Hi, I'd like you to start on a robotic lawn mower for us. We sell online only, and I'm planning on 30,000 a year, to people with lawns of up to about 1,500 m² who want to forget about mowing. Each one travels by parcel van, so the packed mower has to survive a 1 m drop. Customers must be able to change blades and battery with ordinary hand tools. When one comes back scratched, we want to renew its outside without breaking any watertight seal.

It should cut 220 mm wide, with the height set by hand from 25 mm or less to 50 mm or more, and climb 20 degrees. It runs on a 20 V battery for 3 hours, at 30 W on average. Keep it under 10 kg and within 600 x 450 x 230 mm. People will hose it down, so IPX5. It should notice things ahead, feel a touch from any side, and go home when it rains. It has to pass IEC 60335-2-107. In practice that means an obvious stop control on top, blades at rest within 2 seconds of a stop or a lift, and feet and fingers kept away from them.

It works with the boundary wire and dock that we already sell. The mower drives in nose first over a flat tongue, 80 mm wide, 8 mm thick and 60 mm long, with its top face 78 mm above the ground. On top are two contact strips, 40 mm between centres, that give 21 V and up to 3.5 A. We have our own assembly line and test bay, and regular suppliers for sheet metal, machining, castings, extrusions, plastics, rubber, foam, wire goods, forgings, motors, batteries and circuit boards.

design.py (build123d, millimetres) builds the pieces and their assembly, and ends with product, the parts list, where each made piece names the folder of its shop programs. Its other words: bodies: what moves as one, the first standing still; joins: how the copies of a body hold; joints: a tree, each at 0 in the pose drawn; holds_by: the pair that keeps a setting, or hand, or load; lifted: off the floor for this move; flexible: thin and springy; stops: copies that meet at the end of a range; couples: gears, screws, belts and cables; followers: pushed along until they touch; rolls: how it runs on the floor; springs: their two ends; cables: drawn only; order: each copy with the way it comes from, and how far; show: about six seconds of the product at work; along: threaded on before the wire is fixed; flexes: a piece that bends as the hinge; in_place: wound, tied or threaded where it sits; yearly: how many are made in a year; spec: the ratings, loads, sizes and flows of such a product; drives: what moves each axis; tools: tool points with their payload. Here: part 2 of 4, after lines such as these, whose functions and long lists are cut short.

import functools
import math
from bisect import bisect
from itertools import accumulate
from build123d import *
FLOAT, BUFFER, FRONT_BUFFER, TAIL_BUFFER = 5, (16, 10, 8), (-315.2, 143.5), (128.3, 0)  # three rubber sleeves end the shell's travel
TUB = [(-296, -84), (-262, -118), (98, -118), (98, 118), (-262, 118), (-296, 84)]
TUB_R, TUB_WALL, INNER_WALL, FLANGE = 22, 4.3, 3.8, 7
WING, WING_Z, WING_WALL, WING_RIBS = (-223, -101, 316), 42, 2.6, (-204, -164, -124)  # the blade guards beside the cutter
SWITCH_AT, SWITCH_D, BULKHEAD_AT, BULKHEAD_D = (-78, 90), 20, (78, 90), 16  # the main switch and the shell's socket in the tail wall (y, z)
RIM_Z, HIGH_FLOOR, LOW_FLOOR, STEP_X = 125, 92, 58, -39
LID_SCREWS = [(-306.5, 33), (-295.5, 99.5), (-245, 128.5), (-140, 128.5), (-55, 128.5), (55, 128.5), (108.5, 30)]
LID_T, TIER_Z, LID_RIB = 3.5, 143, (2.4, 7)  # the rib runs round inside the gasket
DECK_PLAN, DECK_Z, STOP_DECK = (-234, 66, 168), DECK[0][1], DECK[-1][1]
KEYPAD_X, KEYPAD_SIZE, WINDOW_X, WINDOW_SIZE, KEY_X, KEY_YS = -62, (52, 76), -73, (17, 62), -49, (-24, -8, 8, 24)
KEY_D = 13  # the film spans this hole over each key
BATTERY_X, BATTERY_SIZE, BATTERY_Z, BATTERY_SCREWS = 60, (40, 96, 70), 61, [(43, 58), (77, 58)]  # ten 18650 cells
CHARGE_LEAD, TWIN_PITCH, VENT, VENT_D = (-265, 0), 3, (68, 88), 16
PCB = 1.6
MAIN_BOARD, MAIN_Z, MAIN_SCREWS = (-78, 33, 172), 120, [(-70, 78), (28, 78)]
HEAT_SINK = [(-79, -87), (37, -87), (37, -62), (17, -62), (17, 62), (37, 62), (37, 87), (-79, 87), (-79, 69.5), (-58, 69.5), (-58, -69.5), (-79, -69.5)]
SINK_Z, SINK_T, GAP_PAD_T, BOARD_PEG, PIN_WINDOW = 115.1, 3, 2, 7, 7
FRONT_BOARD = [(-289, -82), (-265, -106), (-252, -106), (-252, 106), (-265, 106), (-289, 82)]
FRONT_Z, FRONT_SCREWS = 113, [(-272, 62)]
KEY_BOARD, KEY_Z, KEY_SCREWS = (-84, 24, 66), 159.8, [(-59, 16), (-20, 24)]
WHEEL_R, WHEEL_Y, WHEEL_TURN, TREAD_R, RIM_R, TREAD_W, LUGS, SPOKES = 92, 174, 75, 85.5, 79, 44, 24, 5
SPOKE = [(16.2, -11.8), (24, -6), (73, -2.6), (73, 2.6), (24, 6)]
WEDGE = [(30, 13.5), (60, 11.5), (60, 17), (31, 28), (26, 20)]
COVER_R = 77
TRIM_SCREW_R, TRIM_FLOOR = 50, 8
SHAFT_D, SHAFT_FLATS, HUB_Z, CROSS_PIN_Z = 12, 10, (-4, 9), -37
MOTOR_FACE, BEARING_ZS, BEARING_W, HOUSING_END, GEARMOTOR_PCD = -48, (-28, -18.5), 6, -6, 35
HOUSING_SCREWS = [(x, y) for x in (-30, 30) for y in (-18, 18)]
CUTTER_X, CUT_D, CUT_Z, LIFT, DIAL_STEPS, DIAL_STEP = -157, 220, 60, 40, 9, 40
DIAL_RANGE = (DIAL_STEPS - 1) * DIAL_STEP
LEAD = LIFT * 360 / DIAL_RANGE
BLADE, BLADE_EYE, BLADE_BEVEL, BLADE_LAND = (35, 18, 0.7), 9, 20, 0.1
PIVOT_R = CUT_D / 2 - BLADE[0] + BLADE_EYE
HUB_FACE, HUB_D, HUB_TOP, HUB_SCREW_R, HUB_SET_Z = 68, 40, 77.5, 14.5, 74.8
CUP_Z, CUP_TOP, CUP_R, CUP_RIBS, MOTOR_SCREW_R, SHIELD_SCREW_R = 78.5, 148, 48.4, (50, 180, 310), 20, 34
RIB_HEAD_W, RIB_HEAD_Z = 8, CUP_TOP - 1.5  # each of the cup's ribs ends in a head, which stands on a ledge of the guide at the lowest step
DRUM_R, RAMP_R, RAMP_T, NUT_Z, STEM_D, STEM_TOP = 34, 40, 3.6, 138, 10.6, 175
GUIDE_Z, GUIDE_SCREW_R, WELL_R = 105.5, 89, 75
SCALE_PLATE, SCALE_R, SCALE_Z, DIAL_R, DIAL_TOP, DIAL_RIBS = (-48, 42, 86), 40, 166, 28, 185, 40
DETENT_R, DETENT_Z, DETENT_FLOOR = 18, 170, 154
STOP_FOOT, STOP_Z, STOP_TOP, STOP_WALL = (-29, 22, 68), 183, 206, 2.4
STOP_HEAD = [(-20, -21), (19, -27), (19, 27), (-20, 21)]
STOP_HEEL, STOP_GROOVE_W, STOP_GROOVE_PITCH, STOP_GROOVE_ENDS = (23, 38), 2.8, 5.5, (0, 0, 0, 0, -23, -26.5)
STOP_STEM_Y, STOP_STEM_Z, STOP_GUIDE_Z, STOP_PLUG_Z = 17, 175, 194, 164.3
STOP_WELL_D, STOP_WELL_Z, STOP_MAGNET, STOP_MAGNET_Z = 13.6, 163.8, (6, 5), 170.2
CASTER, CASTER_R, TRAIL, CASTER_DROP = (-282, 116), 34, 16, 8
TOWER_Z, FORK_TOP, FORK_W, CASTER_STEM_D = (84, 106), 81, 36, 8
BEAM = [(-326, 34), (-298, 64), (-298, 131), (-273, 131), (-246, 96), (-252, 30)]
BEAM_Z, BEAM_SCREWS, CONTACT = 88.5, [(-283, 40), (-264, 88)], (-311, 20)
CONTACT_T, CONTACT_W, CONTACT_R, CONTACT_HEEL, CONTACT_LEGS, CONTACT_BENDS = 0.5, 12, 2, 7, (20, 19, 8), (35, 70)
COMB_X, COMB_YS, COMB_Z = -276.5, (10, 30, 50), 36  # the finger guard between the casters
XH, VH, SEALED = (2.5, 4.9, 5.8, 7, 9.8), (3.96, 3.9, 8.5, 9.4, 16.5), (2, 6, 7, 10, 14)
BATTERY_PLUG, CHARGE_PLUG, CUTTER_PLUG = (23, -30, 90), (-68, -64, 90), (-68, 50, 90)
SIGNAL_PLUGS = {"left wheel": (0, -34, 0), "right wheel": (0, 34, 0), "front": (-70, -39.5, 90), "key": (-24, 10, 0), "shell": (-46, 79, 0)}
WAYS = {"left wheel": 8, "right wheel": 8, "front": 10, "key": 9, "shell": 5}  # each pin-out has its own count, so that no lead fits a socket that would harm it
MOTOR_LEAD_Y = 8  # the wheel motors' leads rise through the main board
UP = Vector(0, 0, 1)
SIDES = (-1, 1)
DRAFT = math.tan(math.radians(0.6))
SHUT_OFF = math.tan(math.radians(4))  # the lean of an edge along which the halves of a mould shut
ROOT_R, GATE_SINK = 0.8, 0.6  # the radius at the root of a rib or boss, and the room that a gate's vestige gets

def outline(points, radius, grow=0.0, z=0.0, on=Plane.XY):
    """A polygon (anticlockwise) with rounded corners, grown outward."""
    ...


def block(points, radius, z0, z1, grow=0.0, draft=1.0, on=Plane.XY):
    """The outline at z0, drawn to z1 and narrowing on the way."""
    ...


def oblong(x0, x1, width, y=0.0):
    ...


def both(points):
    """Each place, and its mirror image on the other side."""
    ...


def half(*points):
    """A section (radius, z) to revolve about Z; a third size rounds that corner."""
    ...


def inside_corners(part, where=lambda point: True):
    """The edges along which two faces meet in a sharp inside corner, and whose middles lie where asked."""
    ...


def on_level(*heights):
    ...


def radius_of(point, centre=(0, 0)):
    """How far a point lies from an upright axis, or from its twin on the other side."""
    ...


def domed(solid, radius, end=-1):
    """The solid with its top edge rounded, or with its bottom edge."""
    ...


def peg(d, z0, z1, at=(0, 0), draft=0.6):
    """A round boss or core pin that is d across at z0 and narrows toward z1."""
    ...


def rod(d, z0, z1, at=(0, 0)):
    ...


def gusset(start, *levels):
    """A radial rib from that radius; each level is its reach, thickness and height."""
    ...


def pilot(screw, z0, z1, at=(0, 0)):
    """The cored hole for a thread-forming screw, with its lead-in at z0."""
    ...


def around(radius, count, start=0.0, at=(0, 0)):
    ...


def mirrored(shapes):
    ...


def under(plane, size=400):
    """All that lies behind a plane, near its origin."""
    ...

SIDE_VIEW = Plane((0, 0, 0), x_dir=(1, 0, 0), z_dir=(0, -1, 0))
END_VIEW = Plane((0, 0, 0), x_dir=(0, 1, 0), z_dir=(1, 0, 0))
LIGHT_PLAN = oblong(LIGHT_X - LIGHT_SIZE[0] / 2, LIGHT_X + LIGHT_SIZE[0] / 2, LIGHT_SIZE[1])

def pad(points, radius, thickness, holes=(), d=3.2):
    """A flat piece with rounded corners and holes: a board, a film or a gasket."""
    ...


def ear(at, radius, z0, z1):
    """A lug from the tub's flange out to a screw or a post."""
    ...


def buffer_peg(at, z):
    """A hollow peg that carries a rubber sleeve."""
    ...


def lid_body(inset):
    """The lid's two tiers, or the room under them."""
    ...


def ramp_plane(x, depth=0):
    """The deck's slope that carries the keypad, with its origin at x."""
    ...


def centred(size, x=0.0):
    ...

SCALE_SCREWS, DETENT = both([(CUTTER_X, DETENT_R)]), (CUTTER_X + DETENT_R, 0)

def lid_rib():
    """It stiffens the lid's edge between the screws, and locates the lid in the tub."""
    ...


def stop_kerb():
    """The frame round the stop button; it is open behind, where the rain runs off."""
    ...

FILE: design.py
def make_lid():
    dial, stems = (CUTTER_X, 0), both([(0, STOP_STEM_Y)])
    key_posts = [(at, min(ramp_plane(at[0]).origin.Z, STOP_DECK)) for at in both(KEY_SCREWS)]
    with BuildPart() as lid:
        add([block(TUB, TUB_R, RIM_Z, RIM_Z + LID_T, FLANGE), *(ear(at, 4.6, RIM_Z, RIM_Z + LID_T) for at in both(LID_SCREWS)), lid_body(0)])
        fillet(inside_corners(lid.part, on_level(RIM_Z + LID_T)), LID_T / 2)
        add(lid_body(LID_T), mode=Mode.SUBTRACT)
        fillet(lid.faces().sort_by(Axis.Z)[0].inner_wires()[0].edges(), LID_T)
        add([peg(16, DECK_Z - 1, CUP_TOP + 1.3, dial), peg(9.4, DECK_Z - 1, DETENT_FLOOR - 2, DETENT), lid_rib(), stop_kerb(),
             *(peg(STOP_WELL_D, STOP_DECK - 1, z) for z in (STOP_WELL_Z - 1.8, STOP_GUIDE_Z)),
             *(peg(6.6, DECK_Z - 1, DECK_Z - 10, at) for at in SCALE_SCREWS), *(peg(d, STOP_DECK - 1, z, at) for at in stems for d, z in ((13.8, STOP_PLUG_Z), (11.6, STOP_GUIDE_Z))),
             *(peg(6.6, top - 1.7, KEY_Z + PCB, at) for at, top in key_posts)])
        fillet(inside_corners(lid.part, on_level(RIM_Z, DECK_Z - LID_T, STOP_DECK - LID_T)), ROOT_R)
        add(block(centred(KEYPAD_SIZE), 7, 3, -0.8, 1.9, 25, ramp_plane(KEYPAD_X)), mode=Mode.SUBTRACT)
        add([peg(STEM_D + 0.35, CUP_TOP, DECK_Z, dial), peg(STEM_D + 2.4, CUP_TOP + 1, CUP_TOP + 3, dial, 45), rod(12.7, DECK_Z - 1.9, DECK_Z, dial), peg(5.5, DECK_Z, DETENT_FLOOR, DETENT), peg(STOP_WELL_D - 3.2, STOP_GUIDE_Z, STOP_WELL_Z),
             *(pilot(2.9, DECK_Z, DECK_Z - 8, at) for at in SCALE_SCREWS), *(peg(7.8, STOP_GUIDE_Z, STOP_STEM_Z, at) for at in stems),
             *(pilot(2.9, KEY_Z + PCB, top - 2.6, at) for at, top in key_posts), *(peg(10.4, STOP_PLUG_Z, STOP_STEM_Z, at) for at in stems),
             block(centred(WINDOW_SIZE, WINDOW_X), 4, 180, 164, -1.8), *(rod(KEY_D, 164, 180, (KEY_X, y)) for y in KEY_YS),
             *(rod(3.9, RIM_Z, RIM_Z + LID_T, at) for at in both(LID_SCREWS)),
             *(peg(VENT_D, TIER_Z, TIER_Z - LID_T, at) for at in both([VENT]))], mode=Mode.SUBTRACT)
    return lid.part


FILM_T, WINDOW_T, KEYPAD_WINDOW = 0.2, 0.5, centred(WINDOW_SIZE, WINDOW_X - KEYPAD_X)
KEYPAD_OPENING = centred((WINDOW_SIZE[0] + 0.8, WINDOW_SIZE[1] + 0.8), WINDOW_X - KEYPAD_X)


def make_keypad():
    with BuildPart() as keypad:
        extrude(Face(outline(centred(KEYPAD_SIZE), 7), [outline(KEYPAD_OPENING, 4.4)]), FILM_T, dir=UP)
    return keypad.part


def make_window():
    return pad(KEYPAD_WINDOW, 4, WINDOW_T)


COVER_PLAN, COVER_Z, COVER_T = centred((62, 132), BATTERY_X), LOW_FLOOR - 1.3, 4
PAD_PLAN, PAD_T, GASKET_T, BAY_PLAN = centred((37, 93), BATTERY_X), 6, 2, centred((BATTERY_SIZE[0] + 3, BATTERY_SIZE[1] + 3), BATTERY_X)
COVER_BOSS_D = 7  # the screws clamp these bosses, which set the gasket's squeeze
# Deep ribs keep the cover flat on its gasket, and end level with the blade guards: place and length. The short ones stop before the screws
COVER_RIBS, COVER_RIB_T = [(5.5, 124), (17, 96), (28.5, 122)], 2.6


def make_battery_cover():
    with BuildPart() as cover:
        add(block(COVER_PLAN, 7, COVER_Z, COVER_Z - COVER_T))
        add([block(centred((COVER_RIB_T, length), BATTERY_X + side * x), 0.9, COVER_Z - 2, WING_Z) for x, length in COVER_RIBS for side in SIDES])
        fillet(inside_corners(cover.part), ROOT_R)
        add(block(PAD_PLAN, 3, COVER_Z, COVER_Z + 3, 2.4) - block(PAD_PLAN, 3, COVER_Z + 3, COVER_Z, 0.25))
        add([rod(COVER_BOSS_D, COVER_Z, LOW_FLOOR, at) for at in both(BATTERY_SCREWS)])
        add([rod(3.9, COVER_Z - COVER_T, LOW_FLOOR, at) for at in both(BATTERY_SCREWS)], mode=Mode.SUBTRACT)
    return cover.part


def make_battery_gasket():
    with BuildPart() as gasket:
        add(pad(COVER_PLAN, 7, GASKET_T, both(BATTERY_SCREWS), COVER_BOSS_D + 0.4))
        extrude(Face(outline(BAY_PLAN, 3.5)), GASKET_T, dir=UP, mode=Mode.SUBTRACT)
    return gasket.part


def make_battery_pad():
    return pad(PAD_PLAN, 3, PAD_T)


MAIN_SLOT, VH_HOLE, VH_PIN = centred((10, 2 * MOTOR_LEAD_Y + 10)), 1.7, (1.14, 3.7)
# The slot for the wheel motors' leads, and a window under the pins of each socket that stands over the heat sink
SINK_WINDOWS = [MAIN_SLOT, *(oblong(x - reach, x + reach, PIN_WINDOW, y) for name, (x, y, turn) in SIGNAL_PLUGS.items() if not turn
                             for reach in [((WAYS[name] - 1) * XH[0] + PIN_WINDOW) / 2])]


def slotted(points, thickness, holes, windows):
    """A layer of the main board's stack."""
    with BuildPart() as layer:
        add(pad(points, 3, thickness, both(MAIN_SCREWS), holes))
        extrude([Face(outline(window, 3)) for window in windows], thickness, dir=UP, mode=Mode.SUBTRACT)
    return layer.part


def make_main_board():
    with BuildPart() as board:
        add(slotted(oblong(*MAIN_BOARD), PCB, 3.2, [MAIN_SLOT]))
        for (x, y, _), ways in ((BATTERY_PLUG, 3), (CHARGE_PLUG, 2), (CUTTER_PLUG, 8)):
            with Locations((x, y)), GridLocations(0, VH[0], 1, ways):
                Hole(VH_HOLE / 2)
    return board.part


def make_heat_sink():
    return slotted(HEAT_SINK, SINK_T, BOARD_PEG + 0.5, SINK_WINDOWS)


def make_gap_pad():
    return slotted(HEAT_SINK, GAP_PAD_T, BOARD_PEG + 0.5, SINK_WINDOWS)


def make_front_board():
    return pad(FRONT_BOARD, 3, PCB, both(FRONT_SCREWS))


def make_key_board():
    return pad(oblong(*KEY_BOARD), 3, PCB, both(KEY_SCREWS))


def make_light_board():
    return pad(LIGHT_PLAN, 3, PCB)


# ---- Stop button

def stop_body(inset):
    foot = [(x + inset * 0.7 * (x < 0), y) for x, y in oblong(*STOP_FOOT)]
    head = [(x + inset * 0.7 * (x < 0), y) for x, y in STOP_HEAD]
    cap = Solid.make_loft([outline(foot, 3.5, -inset, STOP_Z), outline(foot, 3.5, -inset, STOP_Z + 1.3), outline(head, 3.5, -inset * 0.75, STOP_TOP - inset)], ruled=True)
    return cap + block(oblong(0, *STOP_HEEL), 3.5 + inset / 2, STOP_Z, STOP_TOP - inset, -inset, 1.5)


def make_stop_button():
    front = Plane((STOP_FOOT[0], 0, STOP_Z), z_dir=(STOP_Z - STOP_TOP, 0, STOP_HEAD[0][0] - STOP_FOOT[0]))
    grooves = [block(oblong(-40, STOP_GROOVE_ENDS[abs(k)], STOP_GROOVE_W, STOP_GROOVE_PITCH * k), 0, STOP_TOP + 1, STOP_Z + 1, 0.4) - under(front.offset(-2.2)) for k in range(-5, 6)]
    with BuildPart() as button:
        add(stop_body(0))
        add([stop_body(STOP_WALL), *grooves], mode=Mode.SUBTRACT)
        fillet(inside_corners(button.part, on_level(STOP_TOP - STOP_WALL)), STOP_WALL / 2)
        add([peg(9.4, STOP_TOP - 1, STOP_MAGNET_Z), *(peg(7.6, STOP_TOP - 1, STOP_STEM_Z, at) for at in both([(0, STOP_STEM_Y)]))])
        fillet(inside_corners(button.part, on_level(STOP_TOP - STOP_WALL)), ROOT_R)
        add([peg(5, STOP_MAGNET_Z, STOP_TOP - STOP_WALL), peg(STOP_MAGNET[0] + 0.2, STOP_MAGNET_Z, STOP_MAGNET_Z + STOP_MAGNET[1]),
             *(pilot(3.5, STOP_STEM_Z, STOP_TOP - STOP_WALL, at) for at in both([(0, STOP_STEM_Y)]))], mode=Mode.SUBTRACT)
    return button.part


# ---- Drive wheels

def flats(d, across, z0, z1):
    return rod(d, z0, z1) & Solid.make_box(2 * d, across, z1 - z0, Plane((-d, -across / 2, z0)))


RIM_SEAT = [(RIM_R + 0.3, -TREAD_W / 2, 1), (RIM_R - 0.2, 19)]  # the tread is moulded onto it


def rim_keys():
    key = block(oblong(RIM_R - 2, RIM_R + 1.6, 5), 0, -TREAD_W / 2, 16, draft=0.6)
    return [key.rotate(Axis.Z, 60 * k) for k in range(6)]


def rib_section(r, root, tip):
    """A rib that hangs from a web, with rounded roots."""
    side = [(3, root + 1), (3, root), (1.5, root, ROOT_R), (1.25, tip)]
    return half(*((r + s * y, *rest) for s in SIDES for y, *rest in side[::s]))


def make_wheel():
    low, (hub_in, hub_out) = -TREAD_W / 2, HUB_Z
    with BuildPart() as wheel:
        revolve(half((0, hub_in), (9.4, hub_in), (9.5, -1), (RIM_R - 4.1, -1, 1.5), (RIM_R - 3.7, low - 2), (RIM_R + 3, low - 2), (RIM_R + 3, low), *RIM_SEAT,
                     (RIM_R - 3.8, 19), (RIM_R - 4.1, 3), (9.5, 3), (9.4, hub_out), (0, hub_out)), Axis.Z)
        add(rim_keys())
        with PolarLocations(0, 2 * SPOKES, 18):
            add([Solid.extrude(rib_section(0, -1, low + 2).rotate(Axis.Z, 90).moved(Location((20, 0, 0))), (RIM_R - 22, 0, 0)), block(oblong(8, 21, 2.9), 0, 1, hub_in + 0.5, draft=0.6)])
        add([Solid.revolve(rib_section(r, -1, low + 1), 360, Axis.Z) for r in (20, 42)])
        add([peg(7, 1, z, at) for at in around(TRIM_SCREW_R, SPOKES) for z in (TRIM_FLOOR, -3)])
        fillet(inside_corners(wheel.part, on_level(3)), 1.5)
        add([flats(SHAFT_D + 0.1, SHAFT_FLATS + 0.1, hub_in, hub_out), *(pilot(2.9, TRIM_FLOOR, -1, at) for at in around(TRIM_SCREW_R, SPOKES))], mode=Mode.SUBTRACT)
    return wheel.part


def make_tyre():
    edge = TREAD_W / 2
    root = [(TREAD_R - 2, -2.8), (WHEEL_R, -1.3), (WHEEL_R, 1.3), (TREAD_R - 2, 2.8)]
    hook = [(TREAD_R - 2, 0.5), (WHEEL_R - 0.5, 0.5), (WHEEL_R - 1, 6), (TREAD_R - 2, 8)]
    with BuildPart() as tyre:
        revolve(half(*RIM_SEAT[::-1], (TREAD_R - 2.6, -edge), (TREAD_R - 0.3, 3 - edge), (TREAD_R, -1.2), (TREAD_R + 1.2, -1), (TREAD_R + 1.2, 1), (TREAD_R, 1.2),
                     (TREAD_R - 0.3, edge - 3), (TREAD_R - 2.6, edge), (RIM_R - 0.15, edge, 1)), Axis.Z)
        for side in SIDES:
            with PolarLocations(0, LUGS, 0 if side > 0 else 180 / LUGS):
                add(block(root, 0, 0, side * (edge - 0.6), draft=0.6) + block(hook, 0, 0, side * 2.6, draft=2))
        add(rim_keys(), mode=Mode.SUBTRACT)
    return tyre.part


def make_wheel_trim():
    z = TRIM_FLOOR
    with BuildPart() as trim:
        revolve(half((15.15, z), (71.5, z, 3), (74.5, 19.3, 1), (78.4, 19.3, 1.5), (78.5, 22, ROOT_R), (81.2, 22), (81.2, 23.6), (77.4, 23.6), (77.3, 21.3, 0.6),
                     (72.8, 21.3, 3), (69.8, z + 2, 1), (15.15, z + 2)), Axis.Z)
        with PolarLocations(0, SPOKES):
            add(block(WEDGE, 2, z + 1, 19))
            add(domed(block(WEDGE, 2.8, z, 17.2, -1.6), ROOT_R), mode=Mode.SUBTRACT)
        fillet(inside_corners(trim.part, on_level(z + 2)), ROOT_R)
        add([rod(3.2, z, z + 2, at) for at in around(TRIM_SCREW_R, SPOKES)], mode=Mode.SUBTRACT)
    return trim.part


def cover_body(inset):
    """The wheel cover's dish, star and five pads, filled out behind; so much smaller."""
    star = [tuple(Vector(x, y).rotate(Axis.Z, 360 * k / SPOKES))[:2] for k in range(SPOKES) for x, y in SPOKE]
    crown_cone = Solid.revolve(half((0, 0), (72 - inset, 0), (72 - inset, 21.5 - inset), (20, 26 - inset), (0, 26 - inset)), 360, Axis.Z)
    with BuildPart() as body:
        revolve(half((0, 0), (COVER_R + inset, 0), (COVER_R + inset, 23.4 - inset), (70 + inset * 0.5, 24 - inset), (68.5 + inset, 22 - inset * 0.7),
                     (65.5 + inset * 0.8, 13 - inset), (0, 13 - inset)), Axis.Z)
        add(block(star, 0, 9, 26, 4.8 - inset, 15.5) & crown_cone)
        with PolarLocations(0, SPOKES):
            add(block(WEDGE, 2, 10, 18.2 - inset, 5.4 - inset * 1.1, 26))
    return body.part


COVER_CATCH = [(14.7, TRIM_FLOOR - 3), (15.6, TRIM_FLOOR - 1), (15.6, TRIM_FLOOR - 0.1), (15, TRIM_FLOOR - 0.05), (15, TRIM_FLOOR + 2), (15.6, TRIM_FLOOR + 2.05)]


def make_wheel_cover():
    z = TRIM_FLOOR
    with BuildPart() as cover:
        add(cover_body(0))
        add(cover_body(2), mode=Mode.SUBTRACT)
        revolve(half((13.5, z - 3), *COVER_CATCH, (15.8, 25), (13.2, 25)), Axis.Z)
        with PolarLocations(0, SPOKES):
            add([block(WEDGE, 2, 20, 10, 0.35), block(oblong(12, 17, 2), 0, z - 3, z + 11).rotate(Axis.Z, 36)], mode=Mode.SUBTRACT)
        add(block(oblong(COVER_R - GATE_SINK, COVER_R + 2, 30), 0, 20, 26, draft=0), mode=Mode.SUBTRACT)  # a flat for the gate
    return cover.part


HOUSING_PLATE, HOUSING_STOCK, SEAT_D, SEAL_GROOVE, SEAL_POCKET = (71, 53, 4), 0.3, 24.01, (22.8, 25.4, 1.5), (5.5, 0.8)  # the seats are H7, and the outer rings slide in
GEARMOTOR_SCREWS = around(GEARMOTOR_PCD / 2, 4, 45)


@functools.cache
def housing_casting():
    face, top, (inner, outer) = MOTOR_FACE - HOUSING_STOCK, MOTOR_FACE + HOUSING_PLATE[2], BEARING_ZS
    with BuildPart() as casting:
        add([block(centred(HOUSING_PLATE), 8, face, top, draft=2.5), peg(28.2, top, HOUSING_END, draft=0.8)])
        with PolarLocations(0, 4):
            add(gusset(12, (24.5, 3.4, top), (12.6, 2.4, outer)))
        fillet([edge for edge in casting.edges().filter_by_position(Axis.Z, top - 0.01, top + 0.01) if max(abs((edge @ 0.5).X), abs((edge @ 0.5).Y)) < 25], 0.8)
        revolve(half((0, face), (12.7, face), (12.05, inner - 0.8), (11.73, inner - 0.3), (11.5, inner + BEARING_W), (10.7, inner + BEARING_W), (10.4, outer), (11.2, outer),
                     (11.74, HOUSING_END), (0, HOUSING_END)), Axis.Z, mode=Mode.SUBTRACT)
    return casting.part


def make_drive_housing():
    face, r, (inner, outer), (r0, r1, depth) = MOTOR_FACE, SEAT_D / 2, BEARING_ZS, SEAL_GROOVE
    with BuildPart() as housing:
        add(housing_casting())
        add([rod(100, face - 1, face), rod(SEAT_D, face, inner + BEARING_W)], mode=Mode.SUBTRACT)
        revolve(half((0, outer), (r, outer), (r, HOUSING_END - 0.4), (r + 0.4, HOUSING_END), (0, HOUSING_END)), Axis.Z, mode=Mode.SUBTRACT)
        revolve(half((r0, face), (r1, face), (r1, face + depth), (r0, face + depth)), Axis.Z, mode=Mode.SUBTRACT)
        add([*(rod(d, face, face + deep, at) for at in GEARMOTOR_SCREWS for d, deep in ((3.3, HOUSING_PLATE[2]), SEAL_POCKET)),
             *(rod(3.9, face, face + HOUSING_PLATE[2], at) for at in HOUSING_SCREWS)], mode=Mode.SUBTRACT)
    return housing.part


SHAFT_START, SHAFT_STEP, SHAFT_END, COLLAR_D, SOCKET_DEPTH = MOTOR_FACE + 3, HUB_Z[1] - 0.1, 22, 15.6, 14  # the nut seats on the step
JOURNAL_D, TRACK_D, CROSS_PIN_D = SHAFT_D + 0.005, SHAFT_D - 0.04, 3  # k5 under the bearings; they pass freely over the seal's track
SHAFT_GROOVE, THREAD_RELIEF = (11.5, BEARING_ZS[1] + BEARING_W, 1.1), (6.4, SHAFT_STEP, 2)  # DIN 471 and DIN 76: diameter, place and width


def cross_hole(z):
    return rod(CROSS_PIN_D, -10, 10, (0, z)).moved(END_VIEW.location)


def make_wheel_shaft():
    r, track, (hub_in, hub_out), shoulder = JOURNAL_D / 2, TRACK_D / 2, HUB_Z, BEARING_ZS[0]
    with BuildPart() as shaft:
        revolve(half((4, SHAFT_START + 0.3), (4.3, SHAFT_START), (COLLAR_D / 2 - 0.4, SHAFT_START), (COLLAR_D / 2, SHAFT_START + 0.4), (COLLAR_D / 2, shoulder), (r, shoulder),
                     (r, SHAFT_GROOVE[1]), (track, SHAFT_GROOVE[1]), (track, SHAFT_STEP - 0.5), (track - 0.5, SHAFT_STEP), (4, SHAFT_STEP), (4, SHAFT_END - 0.8), (3.2, SHAFT_END), (0, SHAFT_END),
                     (0, SHAFT_START + SOCKET_DEPTH + 1.4), (4, SHAFT_START + SOCKET_DEPTH)), Axis.Z)
        add([Solid.make_box(20, 3, hub_out - hub_in, Plane((-10, y, hub_in))) for y in (SHAFT_FLATS / 2, -SHAFT_FLATS / 2 - 3)], mode=Mode.SUBTRACT)
        add([cross_hole(CROSS_PIN_Z), clip_groove(*SHAFT_GROOVE), clip_groove(*THREAD_RELIEF)], mode=Mode.SUBTRACT)
    return shaft.part


# ---- Cutter and height adjustment; these pieces are drawn about the cutter's axis

def make_blade():
    length, width, thickness = BLADE
    run = (thickness - BLADE_LAND) / math.tan(math.radians(BLADE_BEVEL))
    with BuildPart() as blade:
        add(pad(oblong(-BLADE_EYE, length - BLADE_EYE, width), 1, thickness, [(0, 0)], 6.3))
        for side in SIDES:
            bevel = [(side * (width / 2 + run), 2 * BLADE_LAND - thickness), (side * (width / 2 + run), thickness), (side * (width / 2 - run), thickness)]
            extrude(Face(Wire.make_polygon([(-20, y, z) for y, z in bevel])), 60, dir=(1, 0, 0), mode=Mode.SUBTRACT)
    return blade.part


BLADE_SCREW = [(0, -3.9), (4.7, -3.9), (5.25, -3.3), (5.25, -1.3), (3, -1.3), (3, 0), (1.77, 0), (1.77, 0.7), (2, 0.7), (2, 6.4), (1.5, 7), (0, 7)]  # M4 with a shoulder
BLADE_KEY = (3, 2)


def make_blade_screw():
    with BuildPart() as screw:
        revolve(half(*BLADE_SCREW), Axis.Z)
        with BuildSketch(Plane.XY.offset(BLADE_SCREW[0][1])):
            RegularPolygon(BLADE_KEY[0] / 2, 6, major_radius=False)
        extrude(amount=BLADE_KEY[1], mode=Mode.SUBTRACT)
    return screw.part


# A knurled brass insert whose head lies on the far side of the disc; the washer bears on its end
INSERT_SECTION = [(r, CUT_Z + z) for r, z in ((2, 1.8), (3.15, 1.8), (3.15, 7.8), (4.2, 7.8), (4.2, 9), (2, 9))]


def make_blade_insert():
    return turned(*INSERT_SECTION)


def make_disc():
    z, pivots = CUT_Z + 1, around(PIVOT_R, 3)
    with BuildPart() as disc:
        revolve(half((7.05, HUB_FACE - 3), (44, HUB_FACE - 3), (56, z + 0.5), (94, z + 0.5), (94, z + 2.8), (93.9, z + 5), (91.8, z + 5), (91.6, z + 3.3), (56.5, z + 3.3),
                     (44.5, HUB_FACE), (7.05, HUB_FACE)), Axis.Z)
        add([peg(12.6, z + 2, end, at) for at in pivots for end in (z + 0.2, z + 8)])
        with PolarLocations(0, 6):
            add(block(oblong(42, 80, 2), 0, z + 2.5, HUB_FACE - 0.3, draft=1) - Solid.revolve(half((0, 50), (56, 50), (56, z + 1.5), (44, HUB_FACE - 2), (0, HUB_FACE - 2)), 360, Axis.Z))
        add([*(rod(d, z, top, at) for at in pivots for d, top in ((5, z + 8), (9.2, z + 0.9))), *(make_blade_insert().moved(Location(at)) for at in pivots),
             *(rod(4.5, z, HUB_FACE, at) for at in around(HUB_SCREW_R, 3, 60))], mode=Mode.SUBTRACT)
    return disc.part


HUB_END, HUB_BACK, SPIGOT_D, BOSS_D, HUB_BORE = HUB_FACE - 2.5, HUB_FACE + 5, 14, 19, 8
HUB_SECTION = [(HUB_BORE / 2, HUB_END), (SPIGOT_D / 2 - 0.5, HUB_END), (SPIGOT_D / 2, HUB_END + 0.5), (SPIGOT_D / 2, HUB_FACE), (HUB_D / 2, HUB_FACE), (HUB_D / 2, HUB_BACK),
               (BOSS_D / 2, HUB_BACK), (BOSS_D / 2, HUB_TOP), (HUB_BORE / 2 + 0.3, HUB_TOP), (HUB_BORE / 2, HUB_TOP - 0.3)]


def make_hub():
    with BuildPart() as hub:
        revolve(half(*HUB_SECTION), Axis.Z)
        add([rod(4, HUB_FACE, HUB_TOP, at) for at in around(HUB_SCREW_R, 3, 60)], mode=Mode.SUBTRACT)
        add(Solid.make_cylinder(1.5, 12, Plane((0, 0, HUB_SET_Z), z_dir=(1, 0, 0))), mode=Mode.SUBTRACT)
    return hub.part

SHIELD_SEAT, SHIELD_PILOT_R, SHIELD_R, SHIELD_RIM_Z = CUP_Z - 4.3, 29, 113, CUT_Z + 6.5  # it ends above the blades
GUARD_Z = CUT_Z - 3  # but its guards end level with the heads of the blade screws


def blade_guards():
    """Two boxes, open below, that come down out of the tub's wings with the blades. Slots pass the wings' ribs, and windows give access to the front posts."""
    low, web, high, y = GUARD_Z, SHIELD_RIM_Z + 0.4, SHIELD_RIM_Z + 3, TUB[3][1] + 16
    plan, ribs = [(px - CUTTER_X, py) for px, py in oblong(*WING)], [x - CUTTER_X for x in WING_RIBS]
    with BuildPart() as pair:
        add(block(plan, 14, high, low, -5.5))
        add(block(plan, 14, low, web, -8), mode=Mode.SUBTRACT)
        add(mirrored([block(oblong(x - 4.6, x + 4.6, 34, y), 0, web + 1, low + 1) for x in ribs]))
        add([block(oblong(-80, 80, 2 * TUB[3][1] - 6), 0, low - 1, web), rod(2 * SHIELD_R - 3, low - 1, high + 1),
             *mirrored([*(block(oblong(x - 2.7, x + 2.7, 45, y + 4), 0, low - 1, high + 1) for x in ribs),
                        block(oblong(ribs[0] + 5.5, ribs[1] - 5.5, 30, y), 3, web - 1, high + 1)])], mode=Mode.SUBTRACT)
    return pair.part


def make_shield():
    z = CUP_Z
    with BuildPart() as shield:
        revolve(half((SHIELD_PILOT_R, z), (38.5, z), (38.6, z - 1.5), (78, z - 1.5), (110, 71), (SHIELD_R - 0.1, SHIELD_RIM_Z + 2.3), (SHIELD_R, SHIELD_RIM_Z),
                     (SHIELD_R - 3, SHIELD_RIM_Z), (108.4, 67.9),
                     (77.6, z - 4.9), (42, z - 4.9), (40, SHIELD_SEAT), (SHIELD_PILOT_R + 0.1, SHIELD_SEAT)), Axis.Z)
        add(blade_guards())
        add([rod(3.9, SHIELD_SEAT, z, at) for at in around(SHIELD_SCREW_R, 4, 20)], mode=Mode.SUBTRACT)
    return shield.part


# The folds are 122 mm long and 0.9 thick, so that the lowest step opens them only half way
BELLOWS_R, BELLOWS_ZS, FOLDS, FOLD_DEPTH, FOLD_TIP = 56.5, (CUP_Z - 0.75, GUIDE_Z - 0.75), 4, 15, 2.3
# Only a narrow bead at the edge of each thin flange is squeezed: its inner and outer radius, its foot and its crest
LOW_BEAD, TOP_BEAD, BELLOWS_WEB = (39, 41, CUP_Z - 1.75, CUP_Z + 0.25), (80, 82, GUIDE_Z - 1.75, GUIDE_Z + 1.75), 1.2
BEAD_GROOVE, BEAD_RIB = (3.2, 1.2), (3, 5.5)  # the upper bead lies in a groove of the guide, under a rib that holds it down between the screws: width, and depth or height


def folds(offset):
    low, high = BELLOWS_ZS
    return [(BELLOWS_R + offset + FOLD_DEPTH * (k % 2), low + 1.5 + (high - low - 3.5) * k / FOLDS / 2) for k in range(2 * FOLDS + 1)]


def bellows_inside():
    low, high = (z + BELLOWS_WEB / 2 for z in BELLOWS_ZS)
    (top_in, top_out, _, top_crest), (low_in, low_out, low_foot, low_crest) = TOP_BEAD, LOW_BEAD
    return [(top_out, top_crest), (top_in, top_crest), (top_in, high), (BELLOWS_R - 2, high), *folds(-FOLD_TIP)[::-1],
            (BELLOWS_R - 3.3, low), (low_out, low), (low_out, low_crest), (low_in, low_crest), (low_in, low_foot)]


def make_bellows():
    low, high = (z - BELLOWS_WEB / 2 for z in BELLOWS_ZS)
    (top_in, top_out, top_foot, _), (_, low_out, low_foot, _) = TOP_BEAD, LOW_BEAD
    with BuildPart() as bellows:
        revolve(half((low_out, low_foot), (low_out, low), (BELLOWS_R + 0.7, low), *folds(FOLD_TIP),
                     (BELLOWS_R + 4.5, high), (top_in, high), (top_in, top_foot), (top_out, top_foot), *bellows_inside()), Axis.Z)
    return bellows.part


NUT_SCREW_ZS = (NUT_Z - 5.8, NUT_Z + 5.8)


def lead_hook():
    """One of the two ribs that keep the cutter lead flat on the cup's wall, clear of the ramp."""
    section = [(47, 7.7), (47, 8.9), (41.3, 8.9), (41.3, 5.4), (42.3, 5.4), (42.3, 7.7)]
    return block(section, 0, CUP_TOP, CUP_Z + 2, draft=-0.52)


def make_motor_cup():
    with BuildPart() as cup:
        add(rod(2 * CUP_R, CUP_Z, CUP_TOP))
        for width, low in ((3.4, CUP_Z + 4), (RIB_HEAD_W, RIB_HEAD_Z)):
            add([block(oblong(CUP_R - 2, CUP_R + 2.6, width), 0, low, CUP_TOP, draft=0).rotate(Axis.Z, turn) for turn in CUP_RIBS])
        add(domed(peg(2 * CUP_R - 4.8, CUP_TOP, CUP_Z + 3, draft=0.55), 1.5, 0), mode=Mode.SUBTRACT)
        add([hook.rotate(Axis.Z, 90) & rod(2 * CUP_R - 2, CUP_Z, CUP_TOP) for hook in mirrored([lead_hook()])])
        fillet(inside_corners(cup.part, lambda point: radius_of(point) > CUP_R - 1 and point.Z > GUIDE_Z), 0.5)
        add([peg(7.6, CUP_Z + 1, CUP_Z + 12.5, at) for at in around(SHIELD_SCREW_R, 4, 20)])
        fillet(inside_corners(cup.part, lambda point: radius_of(point) < SHIELD_SCREW_R + 4), ROOT_R)
        revolve(half((24.4, CUP_Z), (24.5, CUP_Z - 1.5), (SHIELD_PILOT_R - 0.3, CUP_Z - 1.5), (SHIELD_PILOT_R - 0.2, CUP_Z)), Axis.Z)
        revolve(half((24.75, CUP_Z + 3), (24.8, CUP_Z + 1.5), (27.4, CUP_Z + 1.5), (27.45, CUP_Z + 3)), Axis.Z, mode=Mode.SUBTRACT)
        add([rod(22.1, CUP_Z, CUP_Z + 3), *(rod(4.4, CUP_Z, CUP_Z + 3, at) for at in around(MOTOR_SCREW_R, 4, 45)),
             *(pilot(3.5, CUP_Z, CUP_Z + 10.5, at) for at in around(SHIELD_SCREW_R, 4, 20)),
             *(rod(3.2, CUP_R - 4, CUP_R + 1, (0, z)).moved(END_VIEW.location) for z in NUT_SCREW_ZS)], mode=Mode.SUBTRACT)
    return cup.part


def over_bead(width, height, z, radius):
    """The section of a drafted ring that stands at z over the bellows' upper bead; radius rounds its far end."""
    r, tip = sum(TOP_BEAD[:2]) / 2, width / 2 - 2 * height * DRAFT
    return half((r - width / 2, z), (r + width / 2, z), (r + tip, z + height, radius), (r - tip, z + height, radius))


def make_guide():
    """The cup slides on its three ribs, on two lands in each groove; the bore clears it. Two ribs run abreast of the half nut, so that its push can't jam them."""
    z, low, high, ledge = GUIDE_Z, CUP_Z + 5, GUIDE_Z + 9, RIB_HEAD_Z - LIFT
    for_rib = [(3.7, low), (4.06, z - 4), (3.7, ledge - 2), (3.73, ledge - 0.5), (4.7, ledge)]
    for_head = [(RIB_HEAD_W + 1, ledge), (RIB_HEAD_W + 1.3, high)]
    grooves = [gusset(CUP_R - 2, *((CUP_R + 3.2 + (at - low) * DRAFT, width, at) for width, at in levels)) for levels in (for_rib, for_head)]
    with BuildPart() as guide:
        revolve(half((CUP_R + 0.6, low), (CUP_R + 4.7, low), (CUP_R + 5, z, ROOT_R), (GUIDE_SCREW_R + 5, z), (GUIDE_SCREW_R + 5, z + 3), (CUP_R + 5, z + 3, 1.5),
                     (CUP_R + 4.9, high), (CUP_R + 1.4, high), (CUP_R + 0.92, high - 1)), Axis.Z)
        revolve(over_bead(*BEAD_RIB, z + 3, 0.5), Axis.Z)
        fillet(inside_corners(guide.part), ROOT_R)
        revolve(over_bead(*BEAD_GROOVE, z, 0.5), Axis.Z, mode=Mode.SUBTRACT)
        with PolarLocations(0, 12, 15):
            add(gusset(CUP_R + 3, (GUIDE_SCREW_R, 2, z + 2), (CUP_R + 8, 1.7, high - 0.5)))
        add([*(groove.rotate(Axis.Z, turn) for groove in grooves for turn in CUP_RIBS),
             block(oblong(CUP_R - 2, CUP_R + 3.1, 7), 0, high, low, 0.3, 0.55), *(rod(3.9, z, z + 3, at) for at in around(GUIDE_SCREW_R, 6, 30))], mode=Mode.SUBTRACT)
    return guide.part


RAMP_LEAD_IN, NUT_WAIST = 12, RAMP_R + 1.8


def helical(section):
    """A section at the half nut, swept once round the drum; the thread is left-handed."""
    turns, top = (DIAL_RANGE + 2 * RAMP_LEAD_IN) / 360, NUT_Z + LEAD * RAMP_LEAD_IN / 360
    path = Edge.make_helix(LEAD, LEAD * turns, RAMP_R, lefthand=True).rotate(Axis.X, 180)
    return Solid.sweep(section, path, is_frenet=True).moved(Location((0, 0, top), -RAMP_LEAD_IN))


def stem(play):
    """The height screw's stem, with two flats for the dial."""
    return peg(STEM_D + play, CUP_TOP + 1, STEM_TOP, draft=0.75) - [block(oblong(-8, 8, 4, side * (6.2 + play / 2)), 0, SCALE_Z - 0.5, STEM_TOP, draft=-0.75) for side in SIDES]


def drum_end(reach=RAMP_R):
    """The drum's wall ends in a leaning edge under the start of the ramp."""
    low, high = NUT_Z - LIFT - 6, NUT_Z + 0.2
    section = [(-0.3 - (high - low) * SHUT_OFF, low), (0.3, low), (0.3, high), (-0.3, high)]
    return block(section, 0, DRUM_R - 6, reach, draft=0, on=END_VIEW).rotate(Axis.Z, -RAMP_LEAD_IN)


def make_drum():
    low, high = NUT_Z - LIFT - 4.5, CUP_TOP + 1
    with BuildPart() as drum:
        revolve(half((DRUM_R - 2.1, low), (DRUM_R + 0.3, low), (DRUM_R - 0.5, high, 3.6), (0, high), (0, high - 2.5), (DRUM_R - 2.9, high - 2.5, 1.2)), Axis.Z)
        add(stem(0))
        fillet(inside_corners(drum.part, on_level(high)), ROOT_R)
        add(helical(half((DRUM_R - 4, -60), (RAMP_R, -60), (RAMP_R, 0.6 - RAMP_T / 2), (DRUM_R - 4, 0.6 - RAMP_T / 2))), mode=Mode.SUBTRACT)
        add([peg(5.6, high - 2.5, DECK_Z - 1, draft=1), drum_end()], mode=Mode.SUBTRACT)
        add(helical(half((DRUM_R - 1.2, -RAMP_T / 2), (RAMP_R, -RAMP_T / 2), (RAMP_R, RAMP_T / 2), (DRUM_R - 1.2, RAMP_T / 2))))
        fillet(ShapeList(inside_corners(drum.part, lambda point: radius_of(point) > DRUM_R - 0.5)).sort_by(SortBy.LENGTH)[-1], 1)
        add(pilot(3.5, STEM_TOP, STEM_TOP - 11.6), mode=Mode.SUBTRACT)
    return drum.part


def nut_groove():
    slope = math.degrees(math.atan(LEAD / (math.pi * (DRUM_R + RAMP_R))))
    along = Plane((0, 0, NUT_Z), x_dir=Vector(0, 1, 0).rotate(Axis.X, -slope), z_dir=(1, 0, 0))
    mouth = block(centred((20, RAMP_T + 0.4)), 0, DRUM_R, DRUM_R + 2, 1.4, 45, along)  # it clears the root of the ramp
    return block(centred((20, RAMP_T + 0.4)), 0, DRUM_R, NUT_WAIST, draft=0.6, on=along) + mouth


def make_half_nut():
    """It is widest at the floor of its groove."""
    with BuildPart() as nut:
        add([block(oblong(-4.2, 4.2, 19, NUT_Z), 1.5, NUT_WAIST, end, draft=1, on=END_VIEW) for end in (DRUM_R + 0.6, CUP_R)])
        add(peg(2 * CUP_R - 4.8, CUP_TOP, CUP_Z + 3, draft=0.55), mode=Mode.INTERSECT)
        add(nut_groove(), mode=Mode.SUBTRACT)
        add([pilot(2.9, CUP_R - 2.3, DRUM_R + 2.5, (0, z)).moved(END_VIEW.location) for z in NUT_SCREW_ZS], mode=Mode.SUBTRACT)
    return nut.part


SCALE_SEAT = SCALE_Z - 0.6


def make_scale_plate():
    screws, lug = both([(0, SCALE_SCREWS[1][1])]), (360 - DIAL_RANGE) / 2
    with BuildPart() as plate:
        add(block(oblong(*SCALE_PLATE), 14, DECK_Z, DECK_Z + 1.4, draft=1))
        revolve(half((0, DECK_Z), (SCALE_R + 0.5, DECK_Z), (SCALE_R - 0.5, SCALE_Z - 0.8), (SCALE_R - 1.6, SCALE_Z), (0, SCALE_Z)), Axis.Z)
        revolve(half((26, DECK_Z), (SCALE_R - 2, DECK_Z), (SCALE_R - 2.5, SCALE_Z - 2), (26.2, SCALE_Z - 2)), Axis.Z, mode=Mode.SUBTRACT)
        stop = [around(r, 1, turn)[0] for r, turn in ((23, 30), (25.5, 30), (25.5, 30 + lug), (23, 30 + lug))]
        add([block(stop, 0, SCALE_Z, SCALE_Z + 5.5, draft=0.6), peg(8.4, SCALE_Z - 1, DETENT_Z - 0.4, (DETENT_R, 0))])
        add([peg(STEM_D + 0.3, SCALE_Z, DECK_Z), peg(5.3, DETENT_Z, DECK_Z, (DETENT_R, 0)), *(rod(d, z, SCALE_Z, at) for at in screws for d, z in ((3.2, DECK_Z), (6.2, SCALE_SEAT))),
             block(oblong(SCALE_PLATE[0] - 2, SCALE_PLATE[0] + 3, 12), 1, DECK_Z + 2, DECK_Z - 1)], mode=Mode.SUBTRACT)
        with PolarLocations(0, DIAL_STEPS, 180):
            add(block(oblong(DIAL_R + 3.5, SCALE_R - 3, 1.2), 0, SCALE_Z, SCALE_Z - 0.4), mode=Mode.SUBTRACT)
    return plate.part


CAP_R, CAP_Z = 22, DIAL_TOP - 1.6
NOTCH, CATCH_R, CATCH_W, CATCH_Z = 2.5, 13.3, 9, CAP_Z - 7.5  # the detent's notches, and the ribs that the cap's two legs hook under


def make_dial():
    low, lug = SCALE_Z + 0.4, (360 - DIAL_RANGE) / 2
    notch = Face(Wire.make_polygon([(DETENT_R - 2, y, DETENT_Z + z) for y, z in ((-NOTCH, 0), (NOTCH, 0), (0, NOTCH))]))
    with BuildPart() as dial:
        revolve(half((1.95, STEM_TOP), (1.95, STEM_TOP + 2.5), (5, STEM_TOP + 2.5, 1), (5.1, CAP_Z), (CAP_R + 0.2, CAP_Z), (CAP_R + 0.3, DIAL_TOP), (DIAL_R - 1.6, DIAL_TOP),
                     (DIAL_R - 0.3, DIAL_TOP - 1.2), (DIAL_R, low), (DIAL_R - 1.9, low), (DIAL_R - 2.3, CAP_Z - 2, 1), (DETENT_R + 1, CAP_Z - 2, ROOT_R), (DETENT_R + 0.85, DETENT_Z),
                     (DETENT_R - 0.85, DETENT_Z), (DETENT_R - 1, CAP_Z - 2, ROOT_R), (7.8, CAP_Z - 2, 1), (7.6, SCALE_Z), (1.95, SCALE_Z)), Axis.Z)
        with PolarLocations(0, DIAL_RIBS):
            add(block(oblong(DIAL_R - 1.5, DIAL_R + 1.3, 2.7), 0.8, low, DIAL_TOP - 1.3, draft=0.8))
        add([block(oblong(23.4, DIAL_R - 1.4, 2.8, y), 0, low, CAP_Z - 1, draft=-0.6).rotate(Axis.Z, turn) for y, turn in ((-1.4, 30), (1.4, 30 - lug))])
        with PolarLocations(0, 2):
            add(block(oblong(CATCH_R, CATCH_R + 1.6, CATCH_W + 2.4), 0, CATCH_Z, CAP_Z - 1, draft=-0.6))
            add(block(oblong(CATCH_R - 2.1, CATCH_R, CATCH_W + 0.6), 0, CAP_Z - 2, CAP_Z, draft=0), mode=Mode.SUBTRACT)
        add(stem(0.1), mode=Mode.SUBTRACT)
        with PolarLocations(0, DIAL_STEPS):
            add(Solid.extrude(notch, (4, 0, 0)), mode=Mode.SUBTRACT)
    return dial.part


def make_dial_cap():
    leg = [(-1.25, CAP_Z - CATCH_Z), (-1.15, -2.6), (-0.4, -2.6), (0.45, -0.7), (0.45, -0.1), (-0.1, -0.05), (-0.1, CAP_Z - CATCH_Z)]
    with BuildPart() as cap:
        revolve(half((0, CAP_Z), (CAP_R, CAP_Z), (CAP_R - 0.1, DIAL_TOP), (CAP_R - 0.8, DIAL_TOP + 0.5), (0, DIAL_TOP + 0.5)), Axis.Z)
        with PolarLocations(0, 2):
            add(block([(CATCH_R + r, CATCH_Z + z) for r, z in leg], 0, -CATCH_W / 2, CATCH_W / 2, draft=0, on=SIDE_VIEW))
        add(block([(-18, 0), (-6, -7), (-6, 7)], 0.5, DIAL_TOP + 0.5, DIAL_TOP + 0.1), mode=Mode.SUBTRACT)
        add(block(oblong(-8, 8, 2, CAP_R + 1.2 - GATE_SINK), 0, CAP_Z, DIAL_TOP + 1, draft=-1), mode=Mode.SUBTRACT)  # a flat for the gate
    return cap.part


# ---- Casters and charging contacts

BUSH_D, BUSH_L, BEAM_RIB_Z = 10, 6, 79.5


@functools.cache
def beam_blank():
    plan = [*((x, -y) for x, y in BEAM), *BEAM[::-1]]
    with BuildPart() as beam:
        add(block(plan, 8, BEAM_Z, HIGH_FLOOR))
        add([peg(16, BEAM_Z + 1, z, at) for at in both([CASTER]) for z in TOWER_Z])
        add([peg(6.6, BEAM_Z + 1, BEAM_Z + 11, at) for at in both([CONTACT])])
        ribs = [block(oblong(0, reach, 3, y), 0, BEAM_Z + 1, BEAM_RIB_Z + 1, draft=0.6).rotate(Axis.Z, turn) for reach, y, turn in ((60, -7, -90), (60, 7, -90), (34, 6, -39))]
        collar = peg(23.6, BEAM_Z + 1, BEAM_RIB_Z) + ribs - peg(19.2, BEAM_RIB_Z, BEAM_Z + 1)
        horn = Vector(FRONT_BUFFER) - Vector(CASTER)
        horns = [block(oblong(0, horn.length + 6.5, 17), 8, BEAM_Z, HIGH_FLOOR), *(block(oblong(9.4, horn.length + 1, 2.6, side * 5), 0, BEAM_Z + 1, BEAM_RIB_Z + 1, draft=0.6) for side in SIDES)]
        horns = [shape.rotate(Axis.Z, math.degrees(math.atan2(horn.Y, horn.X))) for shape in horns]
        add(mirrored([*(shape.moved(Location((*CASTER, 0))) for shape in (collar, *horns)), buffer_peg(FRONT_BUFFER, HIGH_FLOOR)]))
        add(mirrored([block(oblong(COMB_X - 1.8, COMB_X + 1.8, 48, COMB_YS[1]), 0, BEAM_Z + 1, COMB_Z, draft=0.55),
                      *(gusset(0, (23, 3.2, BEAM_Z + 1), (12, 2, COMB_Z + 1)).moved(Location((COMB_X, y, 0), 180)) for y in COMB_YS)]))
        fillet(inside_corners(beam.part, lambda point: COMB_Z + 2 < point.Z < BEAM_Z + 1 and abs(point.Z - BEAM_RIB_Z - 1) > 0.1 and radius_of(point, CASTER) > 10), ROOT_R)
        fillet(inside_corners(beam.part, lambda point: point.Z > BEAM_Z + 2 and radius_of(point, FRONT_BUFFER) > 6), ROOT_R)
        add([block(oblong(CONTACT[0] - 6, CONTACT[0] + 6, 1.6, y + side * (CONTACT_W / 2 + 1)), 0.6, BEAM_Z + 1, BEAM_Z - 1.5) for _, y in both([CONTACT]) for side in SIDES])
        add([*(peg(9.2, *TOWER_Z, at, 1) for at in both([CASTER])), *(rod(3.9, BEAM_Z, HIGH_FLOOR, at) for at in both(BEAM_SCREWS)),
             *(pilot(2.9, BEAM_Z, BEAM_Z + 9.8, at) for at in both([CONTACT])), peg(17, HIGH_FLOOR, BEAM_Z, CHARGE_LEAD)], mode=Mode.SUBTRACT)
    return beam.part


def make_front_beam():
    with BuildPart() as beam:
        add(beam_blank())
        add([rod(BUSH_D, *TOWER_Z, at) for at in both([CASTER])], mode=Mode.SUBTRACT)
    return beam.part


def make_contact():
    """A leaf that wipes the dock's tongue; the screw hole is at the origin, and the strip hangs below z = 0."""
    (root, slope, tip), (down, up) = CONTACT_LEGS, CONTACT_BENDS
    with BuildPart() as contact:
        with BuildSketch(Plane.XZ):
            with BuildLine():
                a = Line((CONTACT_HEEL, -CONTACT_T / 2), (CONTACT_HEEL - root, -CONTACT_T / 2))
                b = JernArc(a @ 1, a % 1, CONTACT_R + CONTACT_T / 2, down)
                c = Line(b @ 1, b @ 1 + (b % 1) * slope)
                d = JernArc(c @ 1, c % 1, CONTACT_R + CONTACT_T / 2, -up)
                Line(d @ 1, d @ 1 + (d % 1) * tip)
            trace(line_width=CONTACT_T)
        extrude(amount=CONTACT_W / 2, both=True)
        add(rod(3.2, -1, 1), mode=Mode.SUBTRACT)
    return contact.part


FORK_BOSS_Z, FORK_SHOULDER = 69.5, 77
FORK = [(TRAIL - 7, 27), (TRAIL + 8, 27), (TRAIL + 9, 42), (17, FORK_SHOULDER), (-16, FORK_SHOULDER), (-13, 56)]


def fork_gap():
    return block(centred((120, FORK_W - 7)), 0, 0, 73.5, 0.7, 0.6) - peg(14, 74, FORK_BOSS_Z)


@functools.cache
def fork_blank():
    with BuildPart() as fork:
        add([block(FORK, 6, 0, side * FORK_W / 2, on=SIDE_VIEW) for side in SIDES])
        add(peg(14, 75, FORK_TOP))
        add(rod(6.1, -30, 30, (TRAIL, CASTER_R)).moved(SIDE_VIEW.location), mode=Mode.SUBTRACT)
    return fork.part


def fork_bore():
    return rod(CASTER_STEM_D - 0.1, FORK_BOSS_Z, 130)


def make_caster_fork():
    with BuildPart() as fork:
        add(fork_blank())
        add([fork_gap(), fork_bore()], mode=Mode.SUBTRACT)
    return fork.part


CLIP_Z = TOWER_Z[1] + 1 + CASTER_DROP
STEM_END = CLIP_Z + 3
STEM_R, STEM_RUN_R = CASTER_STEM_D / 2 - 0.025, CASTER_STEM_D / 2 - 0.08  # in the fork, and in the bushes
STEM_SECTION = [(0, FORK_BOSS_Z), (STEM_R - 0.5, FORK_BOSS_Z), (STEM_R, FORK_BOSS_Z + 0.6), (STEM_R, FORK_TOP), (6, FORK_TOP), (6, TOWER_Z[0] - 1), (STEM_RUN_R, TOWER_Z[0] - 1),
                (STEM_RUN_R, STEM_END - 0.5), (STEM_RUN_R - 0.5, STEM_END), (0, STEM_END)]
AXLE_R, AXLE_Z = 3, FORK_W / 2
AXLE_SECTION = [(0, -AXLE_Z - 2), (4.5, -AXLE_Z - 2), (5, -AXLE_Z - 1.5), (5, -AXLE_Z), (AXLE_R, -AXLE_Z), (AXLE_R, AXLE_Z + 2.5), (AXLE_R - 0.5, AXLE_Z + 3), (0, AXLE_Z + 3)]
STEM_GROOVE, AXLE_GROOVE = (7, CLIP_Z, 0.95), (5, AXLE_Z + 0.1, 0.75)  # DIN 6799: diameter, place and width


def clip_groove(d, z, width):
    return rod(2 * d, z, z + width) - rod(d, z, z + width)


def make_caster_stem():
    with BuildPart() as stem:
        revolve(half(*STEM_SECTION), Axis.Z)
        add(clip_groove(*STEM_GROOVE), mode=Mode.SUBTRACT)
    return stem.part


def make_caster_wheel():
    side = [(CASTER_R - 4.2, 13), (CASTER_R - 4.4, 1.6), (6.8, 1.6), (6.5, 14), (3.28, 14), (3.12, 3)]
    with BuildPart() as wheel:
        with BuildSketch(Plane.XZ):
            with BuildLine():
                ThreePointArc((CASTER_R - 3, -13), (CASTER_R, 0), (CASTER_R - 3, 13))
                Polyline((CASTER_R - 3, 13), *side, *((r, -z) for r, z in side[::-1]), (CASTER_R - 3, -13))
            make_face()
        revolve(axis=Axis.Z)
        with PolarLocations(0, 6):
            add([block(oblong(5.5, CASTER_R - 3, 2), 0, 0, way * 10) for way in SIDES])
    return wheel.part


def make_caster_axle():
    with BuildPart() as axle:
        revolve(half(*AXLE_SECTION), Axis.Z)
        add(clip_groove(*AXLE_GROOVE), mode=Mode.SUBTRACT)
    return axle.part


# ---- Springs and bought parts

def make_ring(outer, inner, height):
    with BuildPart() as ring_:
        add(rod(outer, 0, height))
        if inner:
            add(rod(inner, 0, height), mode=Mode.SUBTRACT)
    return ring_.part


STOP_SPRING = dict(wire=1.1, outer=16.6, active_coils=4, free_length=32, fitted_length=round(STOP_TOP - STOP_WALL - STOP_DECK, 1))
CASTER_SPRING = dict(wire=0.9, outer=18.4, active_coils=5.5, free_length=22, fitted_length=BEAM_Z - FORK_SHOULDER)  # it drops the caster, but can't raise the nose on a climb
BALL_D = 5
BALL_Z = DETENT_Z + NOTCH - BALL_D / math.sqrt(2)
DETENT_SPRING = dict(wire=0.7, outer=4.8, active_coils=9, free_length=16.8, fitted_length=round(BALL_Z - 1.8 - DETENT_FLOOR, 1))


def coil(spring):
    return make_ring(spring["outer"], spring["outer"] - 2 * spring["wire"], spring["fitted_length"])


def make_stop_spring():
    return coil(STOP_SPRING)


def make_caster_spring():
    return coil(CASTER_SPRING)


def make_detent_spring():
    return coil(DETENT_SPRING)


def pan_screw(d, length, head, height, point):
    with BuildPart() as screw:
        revolve(half((0, -length), (d / 2 - point / 2, -length), (d / 2, point - length), (d / 2, 0), (head / 2, 0), (head / 2, 0.5 * height), (0.33 * head, height), (0, height)), Axis.Z)
        with PolarLocations(0, 2, 0, 180):
            add(block(centred((0.5 * head, 0.2 * d)), 0, height, 0.45 * height, draft=0), mode=Mode.SUBTRACT)
    return screw.part


def tapping_screw(d, length):
    return pan_screw(d, length, round(1.89 * d, 1), round(0.83 * d, 1), 0.8 * d)


def socket_screw(d, length, head):
    """ISO 4762 with a head, ISO 4026 without."""
    with BuildPart() as screw:
        add(rod(d, 0, -length))
        if head:
            add(rod(head, 0, d))
        with BuildSketch(Plane.XY.offset(d if head else 0)):
            RegularPolygon(0.42 * d if head else 0.25 * d, 6, major_radius=False)
        extrude(amount=-0.45 * d, mode=Mode.SUBTRACT)
    return screw.part


def lock_nut():
    with BuildPart() as nut:
        with BuildSketch():
            RegularPolygon(6.5, 6, major_radius=False)
        extrude(amount=6.8)
        add(peg(12.2, 6.8, 9.2, draft=20))
        add(rod(8, 0, 9.2), mode=Mode.SUBTRACT)
    return nut.part


def e_clip(groove, outer, thickness):
    with BuildPart() as clip:
        add(make_ring(outer, groove, thickness))
        add(block([(0, -0.3 * groove), (outer, -groove), (outer, groove), (0, 0.3 * groove)], 0, 0, thickness, draft=0), mode=Mode.SUBTRACT)
    return clip.part


def circlip():
    """DIN 471 12 x 1, with the eyes for the pliers."""
    eyes = both([(7.1, 2.2)])
    with BuildPart() as clip:
        add([rod(14.4, 0, 1, (-0.25, 0)), *(rod(3.3, 0, 1, at) for at in eyes)])
        add([rod(SHAFT_GROOVE[0], 0, 1), block(oblong(0, 10, 1.4), 0, 0, 1, draft=0), *(rod(1.7, 0, 1, at) for at in eyes)], mode=Mode.SUBTRACT)
    return clip.part


def turned(*section):
    with BuildPart() as part:
        revolve(half(*section), Axis.Z)
    return part.part


def o_ring(bore, cord):
    with BuildPart() as seal:
        Torus((bore + cord) / 2, cord / 2)
    return seal.part


def grommet(d, *leads):
    """Its neck is larger than the 10 mm hole, and closes it round each lead."""
    with BuildPart() as bung:
        revolve(half((0, -1.5), (4.8, -1.5), (6, 0), (5.4, 0), (5.4, LID_T), (7, LID_T), (7, LID_T + 1.5), (0, LID_T + 1.5)), Axis.Z)
        add([rod(d, -2, LID_T + 2, at) for at in leads], mode=Mode.SUBTRACT)
    return bung.part


def connector_size(series, ways):
    pitch, beyond, depth, socket_top, plug_top = series
    return (ways - 1) * pitch + beyond, depth, socket_top, plug_top


def socket(series, ways):
    """A header with its key slot; it stands on z = 0. The power sockets have their pins."""
    width, depth, top, _ = connector_size(series, ways)
    with BuildPart() as header:
        add(block(centred((width, depth)), 0, 0, top, draft=0))
        add([block(centred((width, depth)), 0, 2, top, -0.7, 0), block(oblong(-0.8, 0.8, 2, depth / 2), 0, 3, top, draft=0)], mode=Mode.SUBTRACT)
        if series == VH:
            with GridLocations(VH[0], 0, ways, 1):
                add(block(centred((VH_PIN[0], VH_PIN[0])), 0, 0, -VH_PIN[1], draft=0))
    return header.part


def plug(series, ways):
    width, depth, socket_top, top = connector_size(series, ways)
    with BuildPart() as housing:
        add([block(centred((width, depth)), 0, 2, socket_top + 1, -0.68, 0), block(centred((width, depth)), 0, socket_top + 1, top, draft=0),
             block(oblong(-0.7, 0.7, 1, depth / 2 - 0.5), 0, 3.5, top, draft=0)])
    return housing.part


def on_board(at, z, lying=False, below=False):
    """The place of a connector that stands on a board, lies on it, or hangs under it."""
    place = Location((at[0], at[1], z), at[2]) * Location((0, 0, 0), (180 * below, 0, 0))
    return place * Location((0, 0, XH[2] / 2), (90, 0, 0)) if lying else place


PANEL_CORD, SWITCH_TABS, BULKHEAD_END, ELBOW = 1.5, (5, -26), 7, (24, 26)


def panel_seat(d, way):
    """The face of a panel part's flange with its O-ring groove; the flange lies on that side of z = 0."""
    return [(d / 2 + r, way * z) for r, z in ((0, 0), (0.8, 0), (0.8, 1.15), (2.9, 1.15), (2.9, 0), (3.8, 0))]


def make_main_switch():
    """A round rocker under a silicone cap, with two tabs; it seats on z = 0."""
    r, (pitch, tip) = SWITCH_D / 2, SWITCH_TABS
    with BuildPart() as switch:
        revolve(half((0, tip + 8), (r - 1, tip + 8), (r, tip + 9), *panel_seat(SWITCH_D, 1), (r + 3.8, 2.2), (r + 2.8, 3), (0, 3)), Axis.Z)
        add(rod(SWITCH_D - 3, 3, 9) & block([(-10, 2), (10, 2), (10, 8), (0, 5), (-10, 4.5)], 0, -10, 10, draft=0, on=END_VIEW))
        add([block(centred((0.8, 4.8), side * pitch), 0, tip + 8, tip, draft=0) for side in SIDES])
    return switch.part


def make_shell_socket():
    """IEC 61076-2-101 M12, fitted from behind the panel; its flange seats on z = 0."""
    r, end = BULKHEAD_D / 2, TUB_WALL + BULKHEAD_END
    with BuildPart() as bulkhead:
        revolve(half((0, -10), (6, -10), (6.5, -3), (r + 3.8, -3), *panel_seat(BULKHEAD_D, -1)[::-1], (r, end), (6, end), (6, end - 7.5), (0, end - 7.5)), Axis.Z)
    return bulkhead.part


def make_shell_plug():
    """An M12 elbow plug, moulded onto the shell's loom; its ring seats on z = 0 and its lead leaves toward +y."""
    reach, rise = ELBOW
    with BuildPart() as elbow:
        revolve(half((0, -7), (5.5, -7), (6, -6.5), (6, 0), (7.5, 0), (7.5, 9), (6.5, 9), (6.5, reach - 2), (4.5, reach), (0, reach)), Axis.Z)
        add(peg(11, 0, -rise, (0, reach - 7), 3).moved(SIDE_VIEW.location))
    return elbow.part


def panel_nut(d):
    with BuildPart() as nut:
        with BuildSketch():
            RegularPolygon(d / 2 + 2, 6, major_radius=False)
        extrude(amount=3)
        add(rod(d, 0, 3), mode=Mode.SUBTRACT)
    return nut.part
